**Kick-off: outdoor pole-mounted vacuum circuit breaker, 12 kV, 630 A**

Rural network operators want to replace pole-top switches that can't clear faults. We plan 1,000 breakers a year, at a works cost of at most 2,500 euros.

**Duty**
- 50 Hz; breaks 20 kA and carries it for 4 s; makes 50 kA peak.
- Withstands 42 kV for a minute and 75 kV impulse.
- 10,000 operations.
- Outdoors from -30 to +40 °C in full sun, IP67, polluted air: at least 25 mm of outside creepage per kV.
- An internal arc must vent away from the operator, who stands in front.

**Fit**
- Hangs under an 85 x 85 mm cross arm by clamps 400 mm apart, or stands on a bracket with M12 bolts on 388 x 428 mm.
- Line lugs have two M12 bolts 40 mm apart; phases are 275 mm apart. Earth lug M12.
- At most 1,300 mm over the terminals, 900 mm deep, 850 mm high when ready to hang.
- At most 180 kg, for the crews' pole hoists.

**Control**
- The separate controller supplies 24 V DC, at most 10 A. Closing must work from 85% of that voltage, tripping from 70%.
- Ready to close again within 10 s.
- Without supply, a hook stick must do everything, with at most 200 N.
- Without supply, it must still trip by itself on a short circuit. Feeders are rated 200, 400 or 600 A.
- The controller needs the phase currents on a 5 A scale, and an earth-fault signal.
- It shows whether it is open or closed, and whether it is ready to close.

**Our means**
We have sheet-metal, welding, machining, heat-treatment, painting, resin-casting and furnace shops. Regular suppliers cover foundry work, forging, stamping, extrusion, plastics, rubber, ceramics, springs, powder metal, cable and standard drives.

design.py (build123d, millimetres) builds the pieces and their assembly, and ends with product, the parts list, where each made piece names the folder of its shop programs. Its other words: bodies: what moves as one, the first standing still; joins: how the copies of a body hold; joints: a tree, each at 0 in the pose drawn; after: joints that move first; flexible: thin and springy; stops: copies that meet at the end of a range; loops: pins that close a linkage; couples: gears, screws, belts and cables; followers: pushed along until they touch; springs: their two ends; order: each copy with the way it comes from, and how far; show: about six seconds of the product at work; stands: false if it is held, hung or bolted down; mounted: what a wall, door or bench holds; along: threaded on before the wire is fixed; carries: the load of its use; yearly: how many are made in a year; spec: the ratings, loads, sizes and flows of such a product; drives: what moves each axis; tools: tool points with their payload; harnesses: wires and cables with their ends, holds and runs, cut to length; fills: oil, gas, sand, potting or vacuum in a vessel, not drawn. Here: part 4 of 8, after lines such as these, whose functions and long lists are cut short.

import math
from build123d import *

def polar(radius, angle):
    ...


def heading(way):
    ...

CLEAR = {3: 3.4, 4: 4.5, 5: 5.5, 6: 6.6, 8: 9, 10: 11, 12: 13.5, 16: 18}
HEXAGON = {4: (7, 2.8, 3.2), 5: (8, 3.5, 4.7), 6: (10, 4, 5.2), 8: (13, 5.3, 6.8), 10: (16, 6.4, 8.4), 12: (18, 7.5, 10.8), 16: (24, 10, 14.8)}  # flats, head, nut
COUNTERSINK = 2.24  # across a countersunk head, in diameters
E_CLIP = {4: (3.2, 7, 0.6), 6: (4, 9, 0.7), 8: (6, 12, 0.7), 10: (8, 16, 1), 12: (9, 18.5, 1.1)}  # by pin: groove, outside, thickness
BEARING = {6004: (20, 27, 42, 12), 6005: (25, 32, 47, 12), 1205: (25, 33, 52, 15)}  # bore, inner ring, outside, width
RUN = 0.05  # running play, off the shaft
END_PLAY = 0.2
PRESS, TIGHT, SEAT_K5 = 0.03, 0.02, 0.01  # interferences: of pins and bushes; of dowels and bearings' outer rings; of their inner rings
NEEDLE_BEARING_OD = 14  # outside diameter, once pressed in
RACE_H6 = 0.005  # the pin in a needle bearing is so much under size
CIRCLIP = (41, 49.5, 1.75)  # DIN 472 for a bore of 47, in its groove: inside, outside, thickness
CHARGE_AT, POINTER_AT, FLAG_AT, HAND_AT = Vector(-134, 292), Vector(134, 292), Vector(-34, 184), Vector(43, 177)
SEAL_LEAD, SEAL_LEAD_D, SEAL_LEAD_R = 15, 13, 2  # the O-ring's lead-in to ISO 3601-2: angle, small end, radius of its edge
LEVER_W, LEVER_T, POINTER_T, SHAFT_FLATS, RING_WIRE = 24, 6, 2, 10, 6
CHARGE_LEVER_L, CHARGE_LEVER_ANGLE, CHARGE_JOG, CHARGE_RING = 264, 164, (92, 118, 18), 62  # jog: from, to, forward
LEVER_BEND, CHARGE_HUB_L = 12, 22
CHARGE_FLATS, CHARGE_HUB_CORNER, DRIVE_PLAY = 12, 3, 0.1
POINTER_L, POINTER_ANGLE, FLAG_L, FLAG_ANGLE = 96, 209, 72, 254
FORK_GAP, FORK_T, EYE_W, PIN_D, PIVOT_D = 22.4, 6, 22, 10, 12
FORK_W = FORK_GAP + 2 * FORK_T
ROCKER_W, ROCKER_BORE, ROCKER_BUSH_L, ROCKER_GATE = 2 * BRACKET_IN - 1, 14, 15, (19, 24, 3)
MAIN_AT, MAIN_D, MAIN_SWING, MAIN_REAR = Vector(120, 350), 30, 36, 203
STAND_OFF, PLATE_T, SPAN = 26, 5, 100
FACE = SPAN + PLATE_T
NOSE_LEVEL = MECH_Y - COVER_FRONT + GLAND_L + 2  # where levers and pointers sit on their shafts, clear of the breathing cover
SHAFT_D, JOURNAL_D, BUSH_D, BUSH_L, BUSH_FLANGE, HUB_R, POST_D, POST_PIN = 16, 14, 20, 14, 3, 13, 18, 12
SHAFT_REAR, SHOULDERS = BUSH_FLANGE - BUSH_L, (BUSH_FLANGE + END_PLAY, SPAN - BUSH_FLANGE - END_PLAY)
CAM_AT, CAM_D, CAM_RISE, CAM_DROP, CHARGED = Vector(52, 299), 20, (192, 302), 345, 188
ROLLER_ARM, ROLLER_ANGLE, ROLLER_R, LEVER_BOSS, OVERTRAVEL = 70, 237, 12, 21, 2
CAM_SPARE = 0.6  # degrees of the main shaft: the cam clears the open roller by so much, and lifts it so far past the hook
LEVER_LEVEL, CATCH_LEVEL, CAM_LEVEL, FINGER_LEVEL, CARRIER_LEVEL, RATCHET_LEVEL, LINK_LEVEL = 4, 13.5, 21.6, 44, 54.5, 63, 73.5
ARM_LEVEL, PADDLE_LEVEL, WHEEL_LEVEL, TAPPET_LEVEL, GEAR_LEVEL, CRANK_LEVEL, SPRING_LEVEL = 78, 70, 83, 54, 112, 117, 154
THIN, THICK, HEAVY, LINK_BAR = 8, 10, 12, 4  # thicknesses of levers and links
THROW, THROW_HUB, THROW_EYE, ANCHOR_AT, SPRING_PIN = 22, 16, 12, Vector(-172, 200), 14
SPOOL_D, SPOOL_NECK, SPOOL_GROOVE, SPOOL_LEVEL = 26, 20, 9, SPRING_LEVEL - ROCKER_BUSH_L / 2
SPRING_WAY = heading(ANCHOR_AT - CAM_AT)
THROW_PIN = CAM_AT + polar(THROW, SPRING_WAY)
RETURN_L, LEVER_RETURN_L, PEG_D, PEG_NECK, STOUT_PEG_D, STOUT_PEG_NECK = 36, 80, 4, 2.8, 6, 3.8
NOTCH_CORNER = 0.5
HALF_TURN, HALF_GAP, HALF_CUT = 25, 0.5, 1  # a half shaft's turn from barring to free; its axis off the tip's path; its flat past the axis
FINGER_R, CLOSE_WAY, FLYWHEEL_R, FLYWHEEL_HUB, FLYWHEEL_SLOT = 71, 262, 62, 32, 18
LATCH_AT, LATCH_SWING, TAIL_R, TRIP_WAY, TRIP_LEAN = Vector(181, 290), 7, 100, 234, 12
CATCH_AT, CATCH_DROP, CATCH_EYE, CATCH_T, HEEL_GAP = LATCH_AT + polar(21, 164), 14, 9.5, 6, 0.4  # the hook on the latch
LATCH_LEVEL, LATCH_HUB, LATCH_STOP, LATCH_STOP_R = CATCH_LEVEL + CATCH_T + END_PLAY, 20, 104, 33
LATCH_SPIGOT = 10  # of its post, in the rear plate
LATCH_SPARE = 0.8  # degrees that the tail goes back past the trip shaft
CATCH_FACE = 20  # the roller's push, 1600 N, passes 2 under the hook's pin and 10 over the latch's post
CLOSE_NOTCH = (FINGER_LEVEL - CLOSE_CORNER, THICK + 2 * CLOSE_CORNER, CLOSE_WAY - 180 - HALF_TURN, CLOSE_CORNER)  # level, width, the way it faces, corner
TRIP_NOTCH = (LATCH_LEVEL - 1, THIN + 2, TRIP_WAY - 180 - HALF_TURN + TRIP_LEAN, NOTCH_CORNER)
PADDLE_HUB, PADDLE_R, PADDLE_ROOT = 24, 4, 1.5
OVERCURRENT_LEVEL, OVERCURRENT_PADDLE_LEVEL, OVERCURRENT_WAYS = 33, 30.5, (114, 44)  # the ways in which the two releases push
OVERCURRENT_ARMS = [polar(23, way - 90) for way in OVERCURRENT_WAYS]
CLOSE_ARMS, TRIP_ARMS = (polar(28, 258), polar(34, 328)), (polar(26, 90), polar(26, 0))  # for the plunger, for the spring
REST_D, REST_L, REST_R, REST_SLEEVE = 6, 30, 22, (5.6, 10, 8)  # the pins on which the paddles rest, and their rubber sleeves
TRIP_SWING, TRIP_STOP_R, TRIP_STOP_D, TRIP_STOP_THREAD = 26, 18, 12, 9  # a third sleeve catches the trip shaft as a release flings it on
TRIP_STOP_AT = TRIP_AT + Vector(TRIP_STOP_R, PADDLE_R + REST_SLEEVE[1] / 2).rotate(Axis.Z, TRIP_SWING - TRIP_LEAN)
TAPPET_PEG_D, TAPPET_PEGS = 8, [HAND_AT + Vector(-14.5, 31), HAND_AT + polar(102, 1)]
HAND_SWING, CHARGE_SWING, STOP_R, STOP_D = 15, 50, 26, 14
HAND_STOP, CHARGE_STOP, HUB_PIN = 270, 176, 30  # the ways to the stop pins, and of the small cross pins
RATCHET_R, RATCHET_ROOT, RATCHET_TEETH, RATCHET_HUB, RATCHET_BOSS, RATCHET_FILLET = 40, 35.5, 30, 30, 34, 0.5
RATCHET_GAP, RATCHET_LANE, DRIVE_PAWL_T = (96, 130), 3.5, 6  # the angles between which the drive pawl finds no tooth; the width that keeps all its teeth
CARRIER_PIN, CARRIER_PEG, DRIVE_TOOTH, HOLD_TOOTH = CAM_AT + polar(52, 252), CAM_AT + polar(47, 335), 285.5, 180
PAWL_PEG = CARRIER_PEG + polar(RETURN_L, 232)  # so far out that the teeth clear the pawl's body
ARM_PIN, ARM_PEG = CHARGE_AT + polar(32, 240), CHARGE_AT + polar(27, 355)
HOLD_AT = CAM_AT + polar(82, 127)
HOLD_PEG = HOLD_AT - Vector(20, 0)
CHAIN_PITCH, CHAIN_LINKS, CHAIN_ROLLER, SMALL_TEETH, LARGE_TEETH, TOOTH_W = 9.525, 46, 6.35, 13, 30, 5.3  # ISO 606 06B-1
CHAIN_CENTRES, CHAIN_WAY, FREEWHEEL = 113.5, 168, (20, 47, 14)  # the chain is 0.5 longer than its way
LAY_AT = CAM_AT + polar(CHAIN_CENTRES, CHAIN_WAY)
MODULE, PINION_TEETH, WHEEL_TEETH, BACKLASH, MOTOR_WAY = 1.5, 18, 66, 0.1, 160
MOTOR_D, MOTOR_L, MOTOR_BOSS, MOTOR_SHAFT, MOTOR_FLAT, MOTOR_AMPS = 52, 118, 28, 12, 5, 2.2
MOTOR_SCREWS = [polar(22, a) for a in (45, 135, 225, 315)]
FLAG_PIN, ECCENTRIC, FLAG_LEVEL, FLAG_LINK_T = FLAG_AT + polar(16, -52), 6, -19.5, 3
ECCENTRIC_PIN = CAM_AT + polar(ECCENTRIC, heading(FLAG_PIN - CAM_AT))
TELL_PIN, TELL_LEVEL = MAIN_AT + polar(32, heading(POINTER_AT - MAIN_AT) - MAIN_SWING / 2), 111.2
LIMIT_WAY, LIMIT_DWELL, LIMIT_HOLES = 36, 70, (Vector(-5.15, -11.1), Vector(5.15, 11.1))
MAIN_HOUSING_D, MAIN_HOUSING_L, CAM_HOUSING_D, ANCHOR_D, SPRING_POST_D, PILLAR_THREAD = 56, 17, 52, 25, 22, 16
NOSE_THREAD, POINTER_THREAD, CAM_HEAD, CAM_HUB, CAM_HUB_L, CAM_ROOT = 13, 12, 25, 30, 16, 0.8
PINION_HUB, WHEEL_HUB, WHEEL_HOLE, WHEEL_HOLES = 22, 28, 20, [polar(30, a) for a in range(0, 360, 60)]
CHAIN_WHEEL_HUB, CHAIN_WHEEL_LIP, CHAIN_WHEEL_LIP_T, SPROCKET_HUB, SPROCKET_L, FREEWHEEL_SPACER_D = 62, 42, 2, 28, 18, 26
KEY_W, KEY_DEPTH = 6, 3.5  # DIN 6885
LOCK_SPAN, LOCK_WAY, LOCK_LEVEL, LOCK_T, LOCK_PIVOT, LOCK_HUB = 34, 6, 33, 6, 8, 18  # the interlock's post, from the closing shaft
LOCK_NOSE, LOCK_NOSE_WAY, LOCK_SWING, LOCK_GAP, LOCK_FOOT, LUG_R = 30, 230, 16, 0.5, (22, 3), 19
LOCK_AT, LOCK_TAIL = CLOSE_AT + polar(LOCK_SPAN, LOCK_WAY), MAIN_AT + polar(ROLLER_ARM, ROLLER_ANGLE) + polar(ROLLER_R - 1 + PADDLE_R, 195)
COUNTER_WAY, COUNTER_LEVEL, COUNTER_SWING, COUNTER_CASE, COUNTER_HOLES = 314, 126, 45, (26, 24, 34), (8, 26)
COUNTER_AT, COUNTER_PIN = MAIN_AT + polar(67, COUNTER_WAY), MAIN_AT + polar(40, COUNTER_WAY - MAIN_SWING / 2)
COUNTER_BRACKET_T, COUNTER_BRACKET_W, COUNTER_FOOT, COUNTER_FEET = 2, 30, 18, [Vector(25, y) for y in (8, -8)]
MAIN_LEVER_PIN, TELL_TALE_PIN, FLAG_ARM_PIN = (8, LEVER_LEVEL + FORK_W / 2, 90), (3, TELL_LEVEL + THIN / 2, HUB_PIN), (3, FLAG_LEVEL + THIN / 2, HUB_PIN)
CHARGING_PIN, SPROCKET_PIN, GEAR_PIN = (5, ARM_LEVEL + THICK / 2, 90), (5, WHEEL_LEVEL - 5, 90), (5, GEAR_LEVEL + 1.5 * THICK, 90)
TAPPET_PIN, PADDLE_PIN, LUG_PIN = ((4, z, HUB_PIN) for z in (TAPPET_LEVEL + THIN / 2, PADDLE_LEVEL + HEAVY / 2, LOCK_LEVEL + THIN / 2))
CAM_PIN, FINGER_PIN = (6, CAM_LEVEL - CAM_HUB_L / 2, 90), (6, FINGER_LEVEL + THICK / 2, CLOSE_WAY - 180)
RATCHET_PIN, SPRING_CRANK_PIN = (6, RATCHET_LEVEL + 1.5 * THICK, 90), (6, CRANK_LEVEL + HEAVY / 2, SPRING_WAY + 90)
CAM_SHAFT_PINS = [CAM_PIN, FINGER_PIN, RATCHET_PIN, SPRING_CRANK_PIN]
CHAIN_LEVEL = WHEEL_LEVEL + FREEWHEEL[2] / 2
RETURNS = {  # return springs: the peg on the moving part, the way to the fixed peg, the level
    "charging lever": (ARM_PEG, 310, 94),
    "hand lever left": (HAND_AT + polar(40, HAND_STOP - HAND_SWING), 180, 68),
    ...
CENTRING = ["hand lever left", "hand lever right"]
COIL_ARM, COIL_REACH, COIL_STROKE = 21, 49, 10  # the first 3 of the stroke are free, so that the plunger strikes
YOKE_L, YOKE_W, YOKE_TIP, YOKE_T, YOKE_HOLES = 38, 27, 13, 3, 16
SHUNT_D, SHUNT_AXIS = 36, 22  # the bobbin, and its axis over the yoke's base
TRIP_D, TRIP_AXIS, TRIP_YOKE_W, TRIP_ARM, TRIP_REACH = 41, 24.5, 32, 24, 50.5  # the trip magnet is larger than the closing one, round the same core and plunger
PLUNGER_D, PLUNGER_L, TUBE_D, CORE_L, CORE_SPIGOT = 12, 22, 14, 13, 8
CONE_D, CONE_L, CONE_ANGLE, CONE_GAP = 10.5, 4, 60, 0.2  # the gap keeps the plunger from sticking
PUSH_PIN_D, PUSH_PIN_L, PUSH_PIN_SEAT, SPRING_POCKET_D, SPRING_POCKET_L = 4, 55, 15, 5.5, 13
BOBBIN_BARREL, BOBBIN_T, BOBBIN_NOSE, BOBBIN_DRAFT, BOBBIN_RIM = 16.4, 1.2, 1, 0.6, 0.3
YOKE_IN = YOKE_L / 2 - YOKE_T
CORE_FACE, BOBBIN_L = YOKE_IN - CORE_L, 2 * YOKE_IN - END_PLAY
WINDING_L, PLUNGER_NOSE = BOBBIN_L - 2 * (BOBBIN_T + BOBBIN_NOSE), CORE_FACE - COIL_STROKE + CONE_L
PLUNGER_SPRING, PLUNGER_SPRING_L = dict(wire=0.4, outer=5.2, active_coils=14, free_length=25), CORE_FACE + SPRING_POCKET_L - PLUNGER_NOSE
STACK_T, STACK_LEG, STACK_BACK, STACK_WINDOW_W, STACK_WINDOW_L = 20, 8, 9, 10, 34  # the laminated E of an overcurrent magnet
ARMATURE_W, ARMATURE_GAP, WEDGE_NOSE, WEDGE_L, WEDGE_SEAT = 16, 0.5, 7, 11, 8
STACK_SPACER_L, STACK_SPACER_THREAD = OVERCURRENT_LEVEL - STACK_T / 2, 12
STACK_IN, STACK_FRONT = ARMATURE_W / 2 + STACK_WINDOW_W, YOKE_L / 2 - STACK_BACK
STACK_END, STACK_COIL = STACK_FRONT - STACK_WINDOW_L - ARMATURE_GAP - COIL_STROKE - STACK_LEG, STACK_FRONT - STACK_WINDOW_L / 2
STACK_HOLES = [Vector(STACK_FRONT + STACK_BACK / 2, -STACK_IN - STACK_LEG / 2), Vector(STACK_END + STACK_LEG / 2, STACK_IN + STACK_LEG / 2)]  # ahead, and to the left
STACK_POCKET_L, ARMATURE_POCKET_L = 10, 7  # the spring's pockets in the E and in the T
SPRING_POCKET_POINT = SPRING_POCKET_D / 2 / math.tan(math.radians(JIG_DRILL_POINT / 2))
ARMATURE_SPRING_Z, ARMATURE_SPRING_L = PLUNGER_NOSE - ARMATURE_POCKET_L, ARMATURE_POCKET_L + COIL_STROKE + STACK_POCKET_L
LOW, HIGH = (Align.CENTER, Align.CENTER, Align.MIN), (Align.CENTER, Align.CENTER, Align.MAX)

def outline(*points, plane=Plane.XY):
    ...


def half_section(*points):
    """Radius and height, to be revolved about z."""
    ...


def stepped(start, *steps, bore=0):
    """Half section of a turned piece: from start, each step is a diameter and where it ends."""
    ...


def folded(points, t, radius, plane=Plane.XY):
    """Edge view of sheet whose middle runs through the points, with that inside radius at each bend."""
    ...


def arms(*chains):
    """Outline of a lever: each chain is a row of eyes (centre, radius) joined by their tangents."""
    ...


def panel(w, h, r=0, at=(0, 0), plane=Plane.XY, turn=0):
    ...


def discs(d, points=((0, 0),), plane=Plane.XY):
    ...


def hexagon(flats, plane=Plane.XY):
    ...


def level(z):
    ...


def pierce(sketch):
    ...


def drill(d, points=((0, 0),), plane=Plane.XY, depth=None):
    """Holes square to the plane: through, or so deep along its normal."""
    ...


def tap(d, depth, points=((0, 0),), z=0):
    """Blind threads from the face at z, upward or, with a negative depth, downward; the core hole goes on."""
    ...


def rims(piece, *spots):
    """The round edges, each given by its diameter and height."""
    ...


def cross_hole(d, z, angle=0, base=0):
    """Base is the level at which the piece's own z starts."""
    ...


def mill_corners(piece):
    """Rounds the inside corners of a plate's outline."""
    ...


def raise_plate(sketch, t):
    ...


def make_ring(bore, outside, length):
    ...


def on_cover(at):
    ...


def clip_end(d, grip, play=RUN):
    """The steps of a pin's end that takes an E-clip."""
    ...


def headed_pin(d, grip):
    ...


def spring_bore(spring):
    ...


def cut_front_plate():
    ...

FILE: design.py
def make_front_plate():
    """The trip stop's screw lies flush under the wires."""
    blank = cut_front_plate()
    with BuildPart() as plate:
        add(blank)
        with Locations(on_cover(TRIP_STOP_AT) + Vector(0, 0, PLATE_T)):
            CounterSinkHole(CLEAR[6] / 2, COUNTERSINK * 6 / 2, counter_sink_angle=90)
    return plate.part


def housing(bearing, outside, length):
    """Welded on its plate, then bored."""
    seat = BEARING[bearing][2] - TIGHT
    with BuildPart() as ring:
        revolve(stepped(0, (outside, length), bore=seat), Axis.Z)
        chamfer(rims(ring, (seat, length)), 0.8)
    return ring.part


def make_main_housing():
    """Its bearing, between the plate and a circlip, alone locates the shaft."""
    blank = housing(6005, MAIN_HOUSING_D, MAIN_HOUSING_L)
    with BuildPart() as ring:
        add(blank)
        drill(CIRCLIP[1], plane=level(BEARING[6005][3]), depth=CIRCLIP[2] + 0.1)
    return ring.part


def make_circlip():
    with BuildPart() as clip:
        revolve(stepped(0, CIRCLIP[1:], bore=CIRCLIP[0]), Axis.Z, 330)
    return clip.part


def make_cam_housing():
    return housing(6004, CAM_HOUSING_D, BEARING[6004][3] - 0.5)


def make_bush():
    """The flange's seat lies on z = 0."""
    with BuildPart() as bush:
        revolve(stepped(BUSH_FLANGE - BUSH_L, (BUSH_D + PRESS, 0), (26, BUSH_FLANGE), bore=JOURNAL_D), Axis.Z)
    return bush.part


def make_pillar():
    with BuildPart() as pillar:
        Cylinder(SHAFT_D / 2, SPAN, align=LOW)
        tap(8, PILLAR_THREAD)
        tap(8, -PILLAR_THREAD, z=SPAN)
    return pillar.part


def spring_neck():
    return (SPRING_POST_D - RUN, SPRING_LEVEL - 5), (SPRING_PIN, SPRING_LEVEL + 5), (SPRING_POST_D - RUN, SPRING_LEVEL + 9)


def chamfer_ends(piece, *ends):
    """The outer edge of the lower (0) or upper (-1) end."""
    chamfer([piece.faces().sort_by(Axis.Z)[end].outer_wire().edge() for end in ends], 0.6)


def make_anchor_pillar():
    with BuildPart() as pillar:
        revolve(stepped(0, (ANCHOR_D, SPAN), *spring_neck()), Axis.Z)
        chamfer_ends(pillar, -1)
        tap(8, PILLAR_THREAD)
    return pillar.part


def make_latch_post():
    """It stands between both plates on its own shoulders, so the latch keeps its end play."""
    with BuildPart() as post:
        revolve(stepped(-PLATE_T, (LATCH_SPIGOT - RUN, 0), (POST_PIN - RUN, LATCH_LEVEL + THIN + END_PLAY), (POST_D, SPAN), (POST_PIN - RUN, FACE)), Axis.Z)
        chamfer_ends(post, 0, -1)
    return post.part


def make_stop_pin():
    """It stands in both plates."""
    with BuildPart() as pin:
        revolve(stepped(-PLATE_T, (POST_PIN - RUN, 0), (STOP_D, SPAN), (POST_PIN - RUN, FACE)), Axis.Z)
        chamfer_ends(pin, 0, -1)
    return pin.part


def make_trip_stop():
    """Its foot is screwed to the front plate; the rubber sleeve on its spigot stops the trip shaft short of the push pins."""
    end = REST_L - PLATE_T
    with BuildPart() as post:
        revolve(stepped(0, (TRIP_STOP_D, end - REST_SLEEVE[2]), (REST_D, end)), Axis.Z)
        chamfer_ends(post, -1)
        tap(6, TRIP_STOP_THREAD)
    return post.part


def make_pawl_post():
    with BuildPart() as post:
        revolve(stepped(-PLATE_T, (POST_PIN - RUN, 0), (POST_D, RATCHET_LEVEL - END_PLAY), (POST_PIN - RUN, FACE)), Axis.Z)
        chamfer_ends(post, 0, -1)
    return post.part


def make_pawl_sleeve():
    return make_ring(POST_PIN, POST_D, SPAN - RATCHET_LEVEL - THICK - END_PLAY)


# ---- Mechanism shafts
def shaft_blank(shaft, rear, front, *pins):
    """Shouldered between the bushes' flanges."""
    revolve(stepped(rear, (JOURNAL_D - RUN, SHOULDERS[0]), (SHAFT_D - RUN, SHOULDERS[1]), (JOURNAL_D - RUN, front)), Axis.Z)
    chamfer_ends(shaft, 0, -1)
    for pin in pins:
        cross_hole(*pin)


def flatted_nose(turn, start=NOSE_LEVEL, flats=SHAFT_FLATS):
    for way in (turn + 90, turn - 90):
        extrude(panel(20, 4, 0, polar(flats / 2 + 2, way), level(start), turn), 2 * CHARGE_HUB_L, mode=Mode.SUBTRACT)


def pointer_end():
    return NOSE_LEVEL + POINTER_T - END_PLAY


def pointer_nose(turn):
    flatted_nose(turn)
    tap(6, -POINTER_THREAD, z=pointer_end())


def make_charging_shaft():
    """A nut M8 clamps the lever on the shoulder; the flats run on past the hub."""
    seat = NOSE_LEVEL + CHARGE_HUB_L
    with BuildPart() as shaft:
        shaft_blank(shaft, SHAFT_REAR, seat, CHARGING_PIN)
        revolve(stepped(seat, (8, seat + LEVER_T + NOSE_THREAD)), Axis.Z)
        chamfer_ends(shaft, -1)
        flatted_nose(CHARGE_LEVER_ANGLE, NOSE_LEVEL - END_PLAY, CHARGE_FLATS)
    return shaft.part


def make_hand_shaft():
    """Its thread, M8, and its square pass the gland's O-ring freely; a cone behind the lever's seat then opens the ring."""
    journal, shoulder = JOURNAL_D - RUN, NOSE_LEVEL + LEVER_T - END_PLAY
    foot = NOSE_LEVEL - (journal - SEAL_LEAD_D) / 2 / math.tan(math.radians(SEAL_LEAD))
    with BuildPart() as shaft:
        with BuildSketch(Plane.XZ) as section:
            add(outline((0, 0), (journal / 2, 0), (journal / 2, foot), (SEAL_LEAD_D / 2, NOSE_LEVEL), (0, NOSE_LEVEL)))
            fillet(section.vertices().sort_by_distance((journal / 2, foot))[0], SEAL_LEAD_R)
        revolve(axis=Axis.Z)
        revolve(stepped(SHAFT_REAR, (journal, SHOULDERS[0]), (SHAFT_D - RUN, SHOULDERS[1]), (SEAL_LEAD_D, shoulder), (8, NOSE_LEVEL + LEVER_T + NOSE_THREAD)), Axis.Z)
        chamfer(rims(shaft, (SEAL_LEAD_D, shoulder)), 0.6)
        chamfer_ends(shaft, 0, -1)
        cross_hole(*TAPPET_PIN)
        flatted_nose(0)
        flatted_nose(90)
    return shaft.part


def make_flag_shaft():
    with BuildPart() as shaft:
        shaft_blank(shaft, FLAG_LEVEL, pointer_end(), FLAG_ARM_PIN)
        pointer_nose(FLAG_ANGLE)
    return shaft.part


def make_pointer_shaft():
    with BuildPart() as shaft:
        revolve(stepped(SHOULDERS[1] - 3, (POST_D, SHOULDERS[1]), (JOURNAL_D - RUN, pointer_end())), Axis.Z)
        chamfer_ends(shaft, -1)
        pointer_nose(POINTER_ANGLE)
        cross_hole(*TELL_TALE_PIN)
    return shaft.part


def make_lay_shaft():
    with BuildPart() as shaft:
        shaft_blank(shaft, SHAFT_REAR, GEAR_LEVEL + 2 * THICK, SPROCKET_PIN, GEAR_PIN)
    return shaft.part


def notch(start, width, facing, corner):
    """A half shaft is cut away to just past its axis where the finger or the latch's tail passes."""
    pierce(Rot(0, 0, facing) * panel(SHAFT_D, width, corner, (SHAFT_D / 2 - HALF_CUT, start + width / 2), Plane.XZ))


def spokes(*ends):
    """Outline of plain arms from the origin."""
    return arms(*[[((0, 0), PADDLE_R), (end, PADDLE_R)] for end in ends])


def make_closing_shaft():
    with BuildPart() as shaft:
        shaft_blank(shaft, SHAFT_REAR, SPAN - SHAFT_REAR, PADDLE_PIN, LUG_PIN)
        notch(*CLOSE_NOTCH)
    return shaft.part


def make_closing_paddle():
    """The plunger and the hand lever's peg push one arm, the spring pulls the other."""
    with BuildPart() as paddle:
        raise_plate(spokes(*CLOSE_ARMS), HEAVY)
        extrude(discs(PADDLE_HUB), HEAVY)
        drill(SHAFT_D)
        drill(PEG_D, [CLOSE_ARMS[1]])
        cross_hole(*PADDLE_PIN, PADDLE_LEVEL)
    return paddle.part


def trip_levels():
    """Of the paddle for the overcurrent coils, and of that for the trip coil and the hand lever."""
    return OVERCURRENT_PADDLE_LEVEL, PADDLE_LEVEL


def trip_paddles(shaft):
    """Each is fed through a flat of its hub. A web fills the hollows behind the slanted arms, so that the pattern leaves its die."""
    corner, (upper, lower) = polar(PADDLE_HUB / math.sqrt(3), 90), OVERCURRENT_ARMS
    for z, ends in zip(trip_levels(), (OVERCURRENT_ARMS, TRIP_ARMS)):
        with BuildSketch(level(z)) as paddle:
            add(spokes(*ends))
            RegularPolygon(PADDLE_HUB / 2, 6, major_radius=False, rotation=30)
            if ends is OVERCURRENT_ARMS:
                add(outline(corner, -corner, lower, (1, 0), upper, upper + polar(PADDLE_R, 88)))
            fillet(paddle.vertices().filter_by(lambda v: Vector(v).length < COIL_ARM), PADDLE_ROOT)
        raise_plate(paddle.sketch, HEAVY)
    fillet(rims(shaft, *[(SHAFT_D - RUN, z + t) for z in trip_levels() for t in (0, HEAVY)]), PADDLE_ROOT)


def make_trip_shaft():
    """Investment cast in one with its paddles."""
    with BuildPart() as shaft:
        shaft_blank(shaft, SHAFT_REAR, SPAN - SHAFT_REAR)
        trip_paddles(shaft)
        notch(*TRIP_NOTCH)
        drill(PEG_D, [TRIP_ARMS[1]], level(PADDLE_LEVEL), HEAVY)
    return shaft.part


def make_cam_shaft():
    """A head behind the rear bearing carries the eccentric pin that works the charge pointer."""
    eccentric = Location(ECCENTRIC_PIN - CAM_AT + Vector(0, 0, FLAG_LEVEL), (180, 0, 0))
    with BuildPart() as shaft:
        revolve(stepped(FLAG_LEVEL, (CAM_HEAD, -PLATE_T - BEARING[6004][3]), (CAM_D + SEAT_K5, -PLATE_T), (CAM_D - TIGHT, CRANK_LEVEL + HEAVY)), Axis.Z)
        chamfer_ends(shaft, -1)
        revolve(eccentric * stepped(0, *clip_end(6, FLAG_LINK_T + 2 * END_PLAY)), Axis(eccentric.position, (0, 0, 1)))
        extrude(panel(FREEWHEEL[2], KEY_W, KEY_W / 2, (0, CHAIN_LEVEL), Plane.YZ.offset(CAM_D / 2 - KEY_DEPTH), 90), KEY_W, mode=Mode.SUBTRACT)
        for pin in CAM_SHAFT_PINS:
            cross_hole(*pin)
    return shaft.part


# ---- Cam, levers and latches, drawn as they stand
def roller_at(turn):
    return MAIN_AT + polar(ROLLER_ARM, ROLLER_ANGLE + turn)


def cam_point(angle):
    """Where the roller touches when the cam has turned so far."""
    def centre(a):
        share = min(max((a - CAM_RISE[0]) / (CAM_RISE[1] - CAM_RISE[0]), 0), 1)
        return (roller_at(MAIN_SWING / 2 - (MAIN_SWING / 2 + CAM_SPARE) * math.cos(math.pi * share)) - CAM_AT).rotate(Axis.Z, -a)

    return centre(angle) + polar(ROLLER_R, heading(centre(angle + 0.01) - centre(angle - 0.01)) - 90)


def cam_outline():
    (start, end), hollows = CAM_RISE, (polar(27, 20), cam_point(-25))
    with BuildSketch() as sketch:
        with BuildLine():
            ThreePointArc(hollows[1], cam_point(90), cam_point(start))
            Spline(*[cam_point(a) for a in range(start, end + 1, 5)])
            ThreePointArc(cam_point(end), cam_point((end + CAM_DROP) / 2), cam_point(CAM_DROP))
            Polyline(cam_point(CAM_DROP), *hollows)
        make_face()
        fillet([sketch.vertices().sort_by_distance(corner)[0] for corner in hollows], 6.5)
    return sketch.sketch


def make_cam():
    with BuildPart() as cam:
        raise_plate(cam_outline(), THICK)
        Cylinder(CAM_HUB / 2, CAM_HUB_L, align=HIGH)
        fillet(rims(cam, (CAM_HUB, 0)), CAM_ROOT)
        drill(CAM_D)
        cross_hole(*CAM_PIN, CAM_LEVEL)
    return cam.part


def main_lever_casting():
    with BuildPart() as casting:
        raise_plate(arms([((0, 0), LEVER_BOSS), (polar(ROLLER_ARM, ROLLER_ANGLE), ROLLER_R - 1)]), FORK_W)
        revolve(stepped(FORK_T, (200, FORK_T + FORK_GAP), bore=40), Axis.Z, mode=Mode.SUBTRACT)
        fillet(rims(casting, (40, FORK_T), (40, FORK_T + FORK_GAP)), 0.8)
    return casting.part


def make_main_lever():
    casting = main_lever_casting()
    with BuildPart() as lever:
        add(casting)
        drill(BEARING[6005][0])
        drill(PIN_D, [polar(ROLLER_ARM, ROLLER_ANGLE)])
        cross_hole(*MAIN_LEVER_PIN, LEVER_LEVEL)
    return lever.part


def make_roller():
    """On two needle bearings, so that it rolls off the hook under load."""
    return make_ring(NEEDLE_BEARING_OD - TIGHT, 2 * ROLLER_R, EYE_W)

def make_roller_pin():
    with BuildPart() as pin:
        revolve(stepped(-2.5, (PIN_D + 4, -NOTCH_CORNER), *clip_end(PIN_D, FORK_W + END_PLAY, RACE_H6)), Axis.Z)
        chamfer(rims(pin, (PIN_D - RACE_H6, -NOTCH_CORNER)), NOTCH_CORNER)
        chamfer_ends(pin, -1)
    return pin.part


def make_stop_finger():
    """A tooth on a flywheel, which slows the closing stroke to a mean 0.6 m/s at the contacts. Two slots let the cross pin in."""
    lead = CLOSE_WAY - math.degrees(math.asin(SHAFT_D / 2 / (FINGER_R + HALF_GAP))) - CHARGED
    with BuildPart() as finger:
        raise_plate(outline((0, 0), polar(FINGER_R + 2, lead), polar(FINGER_R + 2, lead - 7), polar(FLYWHEEL_R - 2, lead - 14)), THICK)
        extrude(discs(2 * FLYWHEEL_R), THICK)
        extrude(discs(2 * FINGER_R), THICK, mode=Mode.INTERSECT)
        mill_corners(finger)
        for way in (CLOSE_WAY, CLOSE_WAY - 180):
            pierce(panel(FLYWHEEL_R, FLYWHEEL_SLOT, 4, polar((FLYWHEEL_HUB + FLYWHEEL_R) / 2, way), turn=way))
        drill(CAM_D)
        cross_hole(*FINGER_PIN, FINGER_LEVEL)
    return finger.part


def stop_slot(start, sweep_angle, radius=STOP_R):
    """The stop pin meets its ends, and runs clear of its sides."""
    short = math.degrees(END_PLAY / radius)
    with BuildSketch(mode=Mode.PRIVATE) as slot:
        with BuildLine(mode=Mode.PRIVATE):
            arc = CenterArc((0, 0), radius, start + short, sweep_angle - 2 * short)
        SlotArc(arc, STOP_D + 2 * END_PLAY)
    pierce(slot.sketch)


def latch_outline():
    """An eye for the hook's pin, an arm round the stop pin, and the tail that the trip shaft bars."""
    lead = TRIP_WAY - math.degrees(math.asin(SHAFT_D / 2 / (TAIL_R + HALF_GAP))) - LATCH_SPARE
    trail, hub = lead - LATCH_SWING, ((0, 0), HUB_R)
    with BuildPart() as plate:
        raise_plate(outline(polar(12, lead + 70), polar(48, lead), polar(TAIL_R + 2, lead), polar(TAIL_R + 2, trail), polar(26, lead - 42), (0, 0)), THIN)
        extrude(discs(2 * TAIL_R), THIN, mode=Mode.INTERSECT)
        raise_plate(arms([(CATCH_AT - LATCH_AT, 11), hub, (polar(LATCH_STOP_R, LATCH_STOP - LATCH_SWING / 2), HUB_R)]), THIN)
        mill_corners(plate)
    return plate.faces().sort_by(Axis.Z)[0]


def latch_casting(shape):
    """Its hub reaches back past the hook, so that the load doesn't tilt it."""
    with BuildPart() as casting:
        raise_plate(shape, THIN)
        Cylinder(LATCH_HUB / 2, LATCH_LEVEL - END_PLAY, align=HIGH)
        fillet(rims(casting, (LATCH_HUB, 0)), HEEL_GAP)
    return casting.part


def make_trip_latch():
    """It goes back behind the trip shaft while the breaker is open, and stays there as it closes."""
    casting = latch_casting(latch_outline())
    with BuildPart() as latch:
        add(casting)
        drill(POST_PIN)
        drill(PIN_D, [CATCH_AT - LATCH_AT])
        drill(STOUT_PEG_D, [RETURNS["latch"][0] - LATCH_AT])
        stop_slot(LATCH_STOP - LATCH_SWING, LATCH_SWING, LATCH_STOP_R)
    return latch.part


def make_latch_hook():
    """Its nose rides under the roller; it snaps up behind it in 5 ms, and has settled before the cam lets go after 10.
    Its heel lies over the latch's hub, so the freed latch takes it down."""
    roller, post = ((at - CATCH_AT).rotate(Axis.Z, CATCH_DROP) for at in (roller_at(MAIN_SWING), LATCH_AT))
    lean, peg, eye = CATCH_FACE + CATCH_DROP, RETURNS["latch hook"][0] - CATCH_AT, ((0, 0), CATCH_EYE)
    with BuildPart() as hook:
        raise_plate(arms([(post + polar(12, 100), 5), eye, ((-8, -27), 8), (peg, 6.5)],
                         [((-13, -36), 8), ((-27, -40), 7.5), ((-43, -35), 10), ((-56, -27.5), 4.5), ((-72, -22.5), 3.5), ((-86, -14.5), 2.5)]), CATCH_T)
        pierce(discs(2 * (ROLLER_ARM + ROLLER_R), [MAIN_AT - CATCH_AT]) & panel(2 * ROLLER_ARM, 2 * ROLLER_ARM, at=roller - Vector(ROLLER_ARM, 0)))
        pierce(panel(2 * ROLLER_R + 4, 4 * ROLLER_R, ROLLER_R - 2, roller + Vector(2, ROLLER_R).rotate(Axis.Z, lean), turn=lean))
        drill(LATCH_HUB + 2 * HEEL_GAP, [post, LATCH_AT - CATCH_AT])
        mill_corners(hook)
        drill(PIN_D)
        drill(STOUT_PEG_D, [peg])
    return hook.part


def make_latch_pin():
    """Pressed into the latch."""
    with BuildPart() as pin:
        revolve(stepped(0, (PIN_D + PRESS, THIN), *clip_end(PIN_D, THIN + CATCH_T + 2 * END_PLAY)), Axis.Z)
    return pin.part


def make_tappet():
    """One peg turns the closing paddle, the other the trip paddle."""
    close, trip = (p - HAND_AT for p in TAPPET_PEGS)
    hub, below = ((0, 0), HUB_R), (polar(STOP_R + 3, HAND_STOP), 22)
    with BuildPart() as tappet:
        raise_plate(arms([(close, 7), hub, (polar(80, -10), 7), (trip, 7)], [hub, below]), THIN)
        drill(SHAFT_D)
        drill(TAPPET_PEG_D - TIGHT, [close, trip])
        drill(STOUT_PEG_D, [RETURNS[name][0] - HAND_AT for name in CENTRING])
        stop_slot(HAND_STOP - HAND_SWING, 2 * HAND_SWING)
        cross_hole(*TAPPET_PIN, TAPPET_LEVEL)
    return tappet.part


def make_charging_arm():
    start = CHARGE_STOP - CHARGE_SWING
    eyes = [(polar(STOP_R, a), 16) for a in range(start, CHARGE_STOP + CHARGE_SWING, CHARGE_SWING // 2)] + [(ARM_PIN - CHARGE_AT, 8)]
    with BuildPart() as arm:
        raise_plate(arms([((0, 0), 14), *eyes, ((0, 0), 14), (ARM_PEG - CHARGE_AT, 7)]), THICK)
        raise_plate(outline((0, 0), *[centre for centre, _ in eyes]), THICK)
        drill(SHAFT_D)
        drill(8, [ARM_PIN - CHARGE_AT])
        drill(STOUT_PEG_D, [ARM_PEG - CHARGE_AT])
        stop_slot(start, CHARGE_SWING)
        cross_hole(*CHARGING_PIN, ARM_LEVEL)
    return arm.part


def flat_link(length, d, width, t):
    with BuildPart() as link:
        extrude(panel(length + width, width, width / 2, (length / 2, 0)), t)
        drill(d, [(0, 0), (length, 0)])
    return link.part


def make_charging_link():
    return flat_link((CARRIER_PIN - ARM_PIN).length, 8, 14, LINK_BAR)


def make_arm_pin():
    return headed_pin(8, ARM_LEVEL + THICK - LINK_LEVEL)


def make_pawl_carrier():
    pin, peg = CARRIER_PIN - CAM_AT, CARRIER_PEG - CAM_AT
    with BuildPart() as carrier:
        raise_plate(arms([(pin, 9), ((0, 0), 21), (peg, 6)]), THIN)
        drill(RATCHET_HUB)
        drill(8, [pin])
        drill(PEG_D, [peg])
    return carrier.part


def make_pawl_pin():
    """Pressed into the carrier."""
    with BuildPart() as pin:
        revolve(stepped(0, (8 + PRESS, THIN), *clip_end(8, LINK_LEVEL + LINK_BAR + END_PLAY - CARRIER_LEVEL)), Axis.Z)
    return pin.part


def ratchet_teeth(faces, bare=()):
    """A tooth stands at each of these angles; at the bare ones the rim stays down at the root."""
    corners = [(a, r) for a in faces for r in (RATCHET_ROOT, RATCHET_R)] + [(a, RATCHET_ROOT) for a in bare]
    with BuildSketch() as teeth:
        add(outline(*[polar(r, a) for a, r in sorted(corners)]))
        fillet([teeth.vertices().sort_by_distance(polar(RATCHET_ROOT, a))[0] for a in faces], 0.6)
    return teeth.sketch


def ratchet_casting(journal):
    """The pawl carrier swings on its rear hub. The drive pawl's last tooth takes the crank 5 degrees past dead centre; then the pawl idles in a gap, and the
    lever can't load the closing latch. The wider holding pawl finds teeth all round."""
    faces, (start, end) = range(0, 360, 360 // RATCHET_TEETH), RATCHET_GAP
    with BuildPart() as casting:
        raise_plate(ratchet_teeth(faces), RATCHET_LANE)
        raise_plate(Pos(0, 0, RATCHET_LANE) * ratchet_teeth([end, *(a for a in faces if not start <= a < end + faces.step)], range(start, end - 4, 8)), THICK - RATCHET_LANE)
        revolve(stepped(FINGER_LEVEL + THICK + END_PLAY - RATCHET_LEVEL, (journal, 0), (RATCHET_BOSS, WHEEL_LEVEL - END_PLAY - RATCHET_LEVEL)), Axis.Z)
        fillet(rims(casting, (journal, 0)), RATCHET_FILLET)
        fillet(rims(casting, (RATCHET_BOSS, THICK)), 1.8)
    return casting.part


def make_ratchet():
    casting = ratchet_casting(RATCHET_HUB - RUN)
    with BuildPart() as ratchet:
        add(casting)
        drill(CAM_D)
        cross_hole(*RATCHET_PIN, RATCHET_LEVEL)
    return ratchet.part


def pawl(pivot, bore, tooth, lift, peg, chain, t=THICK, relief=0):
    """Its tip lies on a tooth's back, so far over the root. The relief lets its face lie flat on the tooth's, once it has dropped in."""
    def at(r, back):
        return CAM_AT - pivot + polar(r, tooth - back)

    with BuildPart() as piece:
        raise_plate(arms([(p - pivot, r) for p, r in chain]), t)
        raise_plate(outline(at(RATCHET_ROOT + lift, 2), at(RATCHET_ROOT + lift + 0.2, 0.5), at(47, 0.5 + relief), at(47, 18)), t)
        mill_corners(piece)
        drill(bore)
        drill(PEG_D, [peg - pivot])
    return piece.part


def make_drive_pawl():
    """A stroke of the lever takes it 30 degrees on: two teeth, and 2 mm to spare at each end for the pawls to drop."""
    return pawl(CARRIER_PIN, 8, DRIVE_TOOTH, 1.7, PAWL_PEG, [(CARRIER_PIN, 7), (PAWL_PEG, 5)], DRIVE_PAWL_T, 0.5)


def make_holding_pawl():
    return pawl(HOLD_AT, POST_PIN, HOLD_TOOTH, 0.8, HOLD_PEG, [(HOLD_PEG, 5), (HOLD_AT, 10), (CAM_AT + polar(48, HOLD_TOOTH - 5), 5)])


def spring_crank_casting(*pin):
    """Its web is the limit switch's cam. A low boss faces the ball bearing's inner ring, and sets the shaft's end play. The pin's steps follow its shoulder."""
    throw, hub = THROW_PIN - CAM_AT, ((0, 0), THROW_HUB)
    with BuildPart() as casting:
        with BuildSketch(level(1)):
            with BuildLine():
                dwell = CenterArc((0, 0), THROW + THROW_EYE, SPRING_WAY - LIMIT_DWELL, LIMIT_DWELL)
                Polyline(dwell @ 1, (0, 0), dwell @ 0)
            make_face()
            add(arms([hub, (throw, THROW_EYE)], [hub, (polar(THROW, SPRING_WAY - LIMIT_DWELL), THROW_EYE)]))
        extrude(amount=HEAVY - 1)
        extrude(discs(BEARING[6004][1] - 1, plane=level(END_PLAY)), 1)
        revolve(Pos(throw) * stepped(HEAVY, (SPRING_POST_D - RUN, SPOOL_LEVEL - END_PLAY - CRANK_LEVEL), *pin), Axis(throw, (0, 0, 1)))
        fillet(rims(casting, (SPRING_POST_D - RUN, HEAVY)), 0.8)
    return casting.part


def make_spring_crank():
    casting = spring_crank_casting(*clip_end(PIVOT_D, SPOOL_LEVEL + ROCKER_BUSH_L + END_PLAY - CRANK_LEVEL))
    with BuildPart() as crank:
        add(casting)
        drill(CAM_D)
        cross_hole(*SPRING_CRANK_PIN, CRANK_LEVEL)
    return crank.part


def make_spring_spool():
    """The closing spring's loop lies still in its groove, while the crank's pin turns in its lined bush."""
    cheek = (ROCKER_BUSH_L - SPOOL_GROOVE) / 2
    with BuildPart() as spool:
        revolve(stepped(0, (SPOOL_D, cheek), (SPOOL_NECK, cheek + SPOOL_GROOVE), (SPOOL_D, ROCKER_BUSH_L), bore=ROCKER_BORE), Axis.Z)
    return spool.part


# ---- Closing interlock
def make_interlock_post():
    with BuildPart() as post:
        revolve(stepped(0, LOCK_FOOT, (SHAFT_D, LOCK_LEVEL - END_PLAY), *clip_end(LOCK_PIVOT, LOCK_LEVEL + LOCK_T + END_PLAY)), Axis.Z)
        tap(8, PILLAR_THREAD)
    return post.part


def make_interlock_lever():
    """The open breaker's main lever holds its tail; as that leaves, the nose drops before the closing shaft's lug."""
    peg = RETURNS["interlock"][0] - LOCK_AT
    with BuildPart() as lever:
        raise_plate(spokes(LOCK_TAIL - LOCK_AT, polar(LOCK_NOSE, LOCK_NOSE_WAY), peg), LOCK_T)
        extrude(discs(LOCK_HUB), LOCK_T)
        mill_corners(lever)
        drill(LOCK_PIVOT)
        drill(PEG_D, [peg])
    return lever.part


def make_interlock_lug():
    """Its face stands square to the dropped nose, so that it can't force the nose out."""
    face, back = PADDLE_R + LOCK_GAP, PADDLE_HUB / 2 - 1
    with BuildPart() as lug:
        raise_plate(Rot(0, 0, LOCK_NOSE_WAY - LOCK_SWING) * outline((face, 0), (back, 0), (back, LUG_R), (face, LUG_R)), THIN)
        extrude(discs(2 * LUG_R), THIN, mode=Mode.INTERSECT)
        extrude(discs(PADDLE_HUB), THIN)
        drill(SHAFT_D)
        cross_hole(*LUG_PIN, LOCK_LEVEL)
    return lug.part


# ---- Drives of pointers and counter
def pointer_crank(*pins):
    hub = ((0, 0), 12)
    raise_plate(arms([hub, *[(pin, 6) for pin in pins], hub]), THIN)
    drill(JOURNAL_D)
    drill(6 - TIGHT, pins)
    cross_hole(3, THIN / 2, HUB_PIN)


def make_flag_arm():
    with BuildPart() as arm:
        pointer_crank(FLAG_PIN - FLAG_AT)
    return arm.part


def make_flag_pin():
    """Pressed into the flag arm."""
    with BuildPart() as pin:
        revolve(stepped(-THIN, (6, 0), *clip_end(6, FLAG_LINK_T + 2 * END_PLAY)), Axis.Z)
    return pin.part


def make_flag_link():
    return flat_link((FLAG_PIN - ECCENTRIC_PIN).length, 6, 12, FLAG_LINK_T)


def make_pointer_crank():
    with BuildPart() as crank:
        pointer_crank(TELL_PIN - MAIN_AT, COUNTER_PIN - MAIN_AT)
    return crank.part


def pointer_fork_casting():
    way = heading(TELL_PIN - POINTER_AT)
    with BuildPart() as casting:
        extrude(panel(38, 14, 2, polar(19, way), level(THIN + 1), way), 6)
        extrude(discs(24), THIN + 7)
        pierce(panel(26, 6.3, 3.15, polar(36, way), turn=way))
    return casting.part


def make_pointer_fork():
    casting = pointer_fork_casting()
    with BuildPart() as fork:
        add(casting)
        drill(JOURNAL_D)
        cross_hole(*TELL_TALE_PIN, TELL_LEVEL)
    return fork.part


def make_counter():
    """Its shaft is z, its base faces +x; five wheels show in the window on top. It is read at the run-in and at overhauls; in service the controller counts."""
    wide, high, long = COUNTER_CASE
    with BuildPart() as counter:
        extrude(panel(wide, high, 3), long)
        extrude(panel(10, long - 8, 1, (0, long / 2), Plane.XZ.offset(-high / 2)), 3, mode=Mode.SUBTRACT)
        with Locations(*[(0, 0, long / 2 + 5 * k) for k in range(-2, 3)]):
            Cylinder(high / 2 - 0.5, 4)
        drill(4.1, depth=10)
        drill(3, [(0, z) for z in COUNTER_HOLES], Plane.YZ.offset(wide / 2), -6)
    return counter.part


def make_counter_lever():
    with BuildPart() as lever:
        revolve(stepped(-6, (8, -0.5), (4, 9.9)), Axis.Z)
        raise_plate(Pos(0, 0, -4) * arms([((0, 0), 3), (polar(35, heading(COUNTER_PIN - COUNTER_AT) - 15), 3)]), 2)
    return lever.part


def make_counter_bracket():
    """It stands on z = 0, beside the counter's shaft."""
    m, back, low = COUNTER_BRACKET_T / 2, COUNTER_CASE[0] / 2, COUNTER_LEVEL - FACE
    edge = [(back + COUNTER_FOOT, m), (back + m, m), (back + m, low + COUNTER_CASE[2])]
    with BuildPart() as bracket:
        extrude(folded(edge, COUNTER_BRACKET_T, COUNTER_BRACKET_T, Plane.XZ), COUNTER_BRACKET_W / 2, both=True)
        drill(CLEAR[4], COUNTER_FEET)
        drill(CLEAR[3], [(0, low + z) for z in COUNTER_HOLES], Plane.YZ)
    return bracket.part


# ---- Motor drive
def make_motor():
    with BuildPart() as motor:
        revolve(stepped(-MOTOR_L, (MOTOR_D - 2, -54), (MOTOR_D, 0), (MOTOR_BOSS, 3)), Axis.Z)
        drill(5, MOTOR_SCREWS, depth=-10)
        drill(MOTOR_SHAFT + 0.1, plane=level(3), depth=-19)
    return motor.part


def make_motor_shaft():
    with BuildPart() as shaft:
        revolve(stepped(-16, (MOTOR_SHAFT, GEAR_LEVEL - SPAN + 2 * THICK)), Axis.Z)
        extrude(panel(20, 4, at=(0, MOTOR_FLAT + 2), plane=level(GEAR_LEVEL - SPAN)), 2 * THICK, mode=Mode.SUBTRACT)
    return shaft.part


def gear_outline(teeth, first):
    """Involute teeth of 20 degrees; one points along first."""
    pitch = MODULE * teeth / 2
    base, root, tip = pitch * math.cos(math.radians(20)), pitch - 1.25 * MODULE, pitch + MODULE

    def half(r):
        involute = [math.tan(a) - a for a in (math.radians(20), math.acos(base / max(r, base)))]
        return math.degrees((math.pi * MODULE / 2 - BACKLASH) / (2 * pitch) + involute[0] - involute[1])

    low = max(base, root)
    radii = [low + (tip - low) * (k / 4) ** 1.5 for k in range(5)]
    with BuildLine() as tooth:
        for s in (1, -1):
            Spline(*[polar(r, s * half(r)) for r in radii])
            if root < base:
                Line(polar(root, s * half(low)), polar(low, s * half(low)))
        CenterArc((0, 0), tip, -half(tip), 2 * half(tip))
        CenterArc((0, 0), root, half(low), 360 / teeth - 2 * half(low))
    return Face(Wire([edge.rotate(Axis.Z, first + k * 360 / teeth) for k in range(teeth) for edge in tooth.edges()]))


def make_pinion():
    with BuildPart() as pinion:
        raise_plate(gear_outline(PINION_TEETH, MOTOR_WAY + 180), THICK)
        extrude(discs(PINION_HUB), 2 * THICK)
        drill(MOTOR_SHAFT)
        drill(5, [(0, 1.5 * THICK)], Plane.XZ, -20)
    return pinion.part


def make_gear_wheel():
    with BuildPart() as wheel:
        raise_plate(gear_outline(WHEEL_TEETH, MOTOR_WAY + 180 / WHEEL_TEETH), THICK)
        extrude(discs(WHEEL_HUB), 2 * THICK)
        drill(JOURNAL_D)
        drill(WHEEL_HOLE, WHEEL_HOLES)
        cross_hole(*GEAR_PIN, GEAR_LEVEL)
    return wheel.part


def pitch_radius(teeth):
    return CHAIN_PITCH / 2 / math.sin(math.pi / teeth)


def chain_pins():
    """The chain's pins about the cam shaft: one run, round the small sprocket, the other run, round the wheel."""
    large, small = pitch_radius(LARGE_TEETH), pitch_radius(SMALL_TEETH)
    lean = math.degrees(math.asin((large - small) / CHAIN_CENTRES))
    wrap = SMALL_TEETH * (0.5 - lean / 180)
    run = (CHAIN_LINKS - wrap - LARGE_TEETH * (0.5 + lean / 180)) / 2
    step = CHAIN_CENTRES * math.cos(math.radians(lean)) / run  # the runs don't sag
    out, back, lay = CHAIN_WAY + 90 - lean, CHAIN_WAY - 90 + lean, LAY_AT - CAM_AT
    return [polar(large, out) + polar(s * step, out - 90) if s < run else
            lay + polar(small, out - (s - run) * 360 / SMALL_TEETH) if s < run + wrap else
            lay + polar(small, back) + polar((s - run - wrap) * step, back - 90) if s < 2 * run + wrap else
            polar(large, back - (s - 2 * run - wrap) * 360 / LARGE_TEETH) for s in range(CHAIN_LINKS)]


def make_chain():
    pins = chain_pins()
    with BuildPart() as chain:
        for z, t, first in ((2.86, 1.4, 0), (4.35, 1.1, 1)):
            with BuildSketch(level(z), level(-z - t)):
                with Locations(*[Location((a + b) / 2, (0, 0, heading(b - a))) for a, b in list(zip(pins, pins[1:] + pins[:1]))[first::2]]):
                    SlotCenterToCenter(CHAIN_PITCH, 8.2)
            extrude(amount=t)
        extrude(discs(CHAIN_ROLLER, pins), 2.86, both=True)
        extrude(discs(3.3, pins), 6.5, both=True)
    return chain.part


def sprocket_rim(teeth):
    """The tips are thinned, to lead the chain's plates."""
    r, half = pitch_radius(teeth), TOOTH_W / 2
    revolve(half_section((0, -half), (r - 2, -half), (r + 2, 1 - half), (r + 2, half - 1), (r - 2, half), (0, half)), Axis.Z)


def roller_seats(teeth, first):
    r, seat = pitch_radius(teeth), 0.51 * CHAIN_ROLLER
    space = arms([((r, 0), seat), ((r + 3, 0), seat + 1.2)])
    with BuildSketch() as gaps:
        with PolarLocations(0, teeth, first):
            add(space)
    return gaps.sketch


def chain_wheel_seats():
    return roller_seats(LARGE_TEETH, heading(chain_pins()[0]))


def make_chain_wheel(toothed=True):
    """The freewheel is pressed in as far as a lip."""
    half = FREEWHEEL[2] / 2
    with BuildPart() as wheel:
        sprocket_rim(LARGE_TEETH)
        revolve(stepped(-half - CHAIN_WHEEL_LIP_T, (CHAIN_WHEEL_HUB, half)), Axis.Z)
        drill(CHAIN_WHEEL_LIP)
        drill(FREEWHEEL[1] - 2 * PRESS, plane=level(-half), depth=2 * half)
        if toothed:
            pierce(chain_wheel_seats())
    return wheel.part


def sprocket_seats():
    return roller_seats(SMALL_TEETH, heading(chain_pins()[CHAIN_LINKS // 3] + CAM_AT - LAY_AT))


def make_sprocket(toothed=True):
    with BuildPart() as sprocket:
        sprocket_rim(SMALL_TEETH)
        Cylinder(SPROCKET_HUB / 2, SPROCKET_L, align=HIGH)
        drill(SHAFT_D)
        cross_hole(*SPROCKET_PIN, CHAIN_LEVEL)
        if toothed:
            pierce(sprocket_seats())
    return sprocket.part


def make_freewheel():
    with BuildPart() as freewheel:
        revolve(stepped(0, FREEWHEEL[1:], bore=FREEWHEEL[0]), Axis.Z)
        pierce(panel(6, 6, at=(CAM_D / 2 - 0.2, 0)))
    return freewheel.part


def make_freewheel_spacer():
    """Between the freewheel and the front bearing's inner ring."""
    return make_ring(CAM_D, FREEWHEEL_SPACER_D, FACE - WHEEL_LEVEL - FREEWHEEL[2] - END_PLAY)


# ---- Releases
def make_shunt_yoke(axis=SHUNT_AXIS, width=YOKE_W):
    """A U whose base faces -x."""
    base, leg = YOKE_T / 2 - axis, (YOKE_L - YOKE_T) / 2
    edge = [(YOKE_TIP, -leg), (base, -leg), (base, leg), (YOKE_TIP, leg)]
    with BuildPart() as yoke:
        extrude(folded(edge, YOKE_T, YOKE_T, Plane.XZ), width / 2, both=True)
        fillet(yoke.edges().filter_by(Axis.Z).group_by(Axis.X)[-1], 5)
        drill(CORE_SPIGOT)
        drill(TUBE_D, depth=-YOKE_L)
        drill(3, [(0, s * YOKE_HOLES / 2) for s in (1, -1)], Plane.YZ)
    return yoke.part


def make_magnet_core():
    """Pressed into the yoke, against a shoulder that takes the plunger's blow."""
    with BuildPart() as core:
        revolve(stepped(CORE_FACE, (PLUNGER_D + PRESS, YOKE_IN), (CORE_SPIGOT + PRESS, YOKE_L / 2), bore=PUSH_PIN_D + END_PLAY), Axis.Z)
        chamfer(rims(core, (CORE_SPIGOT + PRESS, YOKE_L / 2)), 0.3)
        with Locations(Location((0, 0, CORE_FACE), (180, 0, 0))):
            CounterSinkHole(PUSH_PIN_D / 2, CONE_D / 2, CORE_L, CONE_ANGLE)
        drill(SPRING_POCKET_D, plane=level(CORE_FACE), depth=SPRING_POCKET_L)
    return core.part


def make_guide_tube():
    return make_ring(PLUNGER_D, TUBE_D - RUN, YOKE_L - YOKE_T)


def make_plunger():
    """Its nose lies on z = 0."""
    r, root = PLUNGER_D / 2 - RUN, CONE_D / 2 - CONE_GAP
    nose, end = root - CONE_L * math.tan(math.radians(CONE_ANGLE / 2)), -CONE_L - PLUNGER_L
    with BuildPart() as plunger:
        revolve(half_section((0, 0), (nose, 0), (root, -CONE_L), (r, -CONE_L), (r, end), (0, end)), Axis.Z)
        drill(PUSH_PIN_D - TIGHT, depth=-PUSH_PIN_SEAT)
        drill(PUSH_PIN_D - 0.2, depth=-PUSH_PIN_SEAT - 2)
    return plunger.part


def make_push_pin():
    """A clip on it comes to rest on the core's end."""
    start, (groove, _, t) = PLUNGER_NOSE - PUSH_PIN_SEAT, E_CLIP[PUSH_PIN_D]
    with BuildPart() as pin:
        revolve(stepped(start, (PUSH_PIN_D, YOKE_L / 2), (groove, YOKE_L / 2 + t + 0.05), (PUSH_PIN_D, start + PUSH_PIN_L)), Axis.Z)
        fillet(rims(pin, (PUSH_PIN_D, start + PUSH_PIN_L)), 1.5)
        chamfer(rims(pin, (PUSH_PIN_D, start)), 0.3)
    return pin.part


def make_plunger_spring():
    return make_ring(spring_bore(PLUNGER_SPRING), PLUNGER_SPRING["outer"], PLUNGER_SPRING_L)


def make_shunt_bobbin(d=SHUNT_D):
    """Its noses keep the flanges out of the yoke's bends; the flanges thin toward their rims, and the bore widens toward both ends."""
    r, half, draft = (TUBE_D + 0.1) / 2, BOBBIN_L / 2, math.tan(math.radians(BOBBIN_DRAFT))
    barrel, inner, outer = BOBBIN_BARREL / 2, WINDING_L / 2, WINDING_L / 2 + BOBBIN_T
    with BuildPart() as bobbin:
        flange = [(barrel, inner), (d / 2, inner + (d / 2 - barrel) * draft), (d / 2, outer), (barrel, outer)]
        with BuildSketch(Plane.XZ) as section:
            add(outline((0, 0), (barrel, 0), *flange, (barrel, half), (0, half)))
            fillet(section.vertices().group_by(Axis.X)[1].sort_by(Axis.Y)[1:3], BOBBIN_T / 2)
        revolve(axis=Axis.Z)
        Cone(r, r + half * draft, half, align=LOW, mode=Mode.SUBTRACT)
        mirror(about=Plane.XY)
    return bobbin.part


def make_shunt_coil(d=SHUNT_D):
    with BuildPart() as winding:
        revolve(stepped(-WINDING_L / 2, (d - 2 * BOBBIN_RIM, WINDING_L / 2), bore=BOBBIN_BARREL), Axis.Z)
        fillet(winding.edges().filter_by(GeomType.CIRCLE), BOBBIN_T / 2)
    return winding.part


def make_trip_yoke():
    return make_shunt_yoke(TRIP_AXIS, TRIP_YOKE_W)


def make_trip_bobbin():
    return make_shunt_bobbin(TRIP_D)


def make_trip_coil():
    return make_shunt_coil(TRIP_D)


def laminations(*half):
    """A stack along x, from one half of its outline in y and z."""
    extrude(outline(*half, *[(-y, z) for y, z in reversed(half)], plane=Plane.YZ), STACK_T / 2, both=True)


def yoke_stack():
    """An E, laminated for alternating current. The armature's nose lands in the notch of its short middle leg, with the flanks just clear."""
    outside, pole, floor, nose = STACK_IN + STACK_LEG, ARMATURE_W / 2, PLUNGER_NOSE + COIL_STROKE, WEDGE_NOSE / 2 + CONE_GAP
    mouth = nose + (pole - WEDGE_NOSE / 2) * WEDGE_SEAT / WEDGE_L
    with BuildPart() as yoke:
        laminations((nose, floor), (mouth, floor - WEDGE_SEAT), (pole, floor - WEDGE_SEAT), (pole, STACK_FRONT), (STACK_IN, STACK_FRONT),
                    (STACK_IN, STACK_END), (outside, STACK_END), (outside, YOKE_L / 2))
        fillet(yoke.edges().filter_by(Axis.X).filter_by(lambda e: abs(e.center().Y) > outside - 1), STACK_LEG / 2)
        drill(CLEAR[4], [(-hole.Y, hole.X) for hole in STACK_HOLES], Plane.YZ)
    return yoke.part


def make_overcurrent_yoke():
    stack = yoke_stack()
    with BuildPart() as yoke:
        add(stack)
        drill(PUSH_PIN_D + END_PLAY)
        drill(SPRING_POCKET_D, plane=level(PLUNGER_NOSE + COIL_STROKE), depth=STACK_POCKET_L)
        with Locations((0, 0, ARMATURE_SPRING_Z + ARMATURE_SPRING_L)):
            Cone(SPRING_POCKET_D / 2, 0, SPRING_POCKET_POINT, align=LOW, mode=Mode.SUBTRACT)
    return yoke.part


def make_yoke_spacer():
    with BuildPart() as spacer:
        extrude(hexagon(HEXAGON[4][0]), STACK_SPACER_L)
        extrude(discs(4), -PLATE_T)
        tap(4, -STACK_SPACER_THREAD, z=STACK_SPACER_L)
    return spacer.part
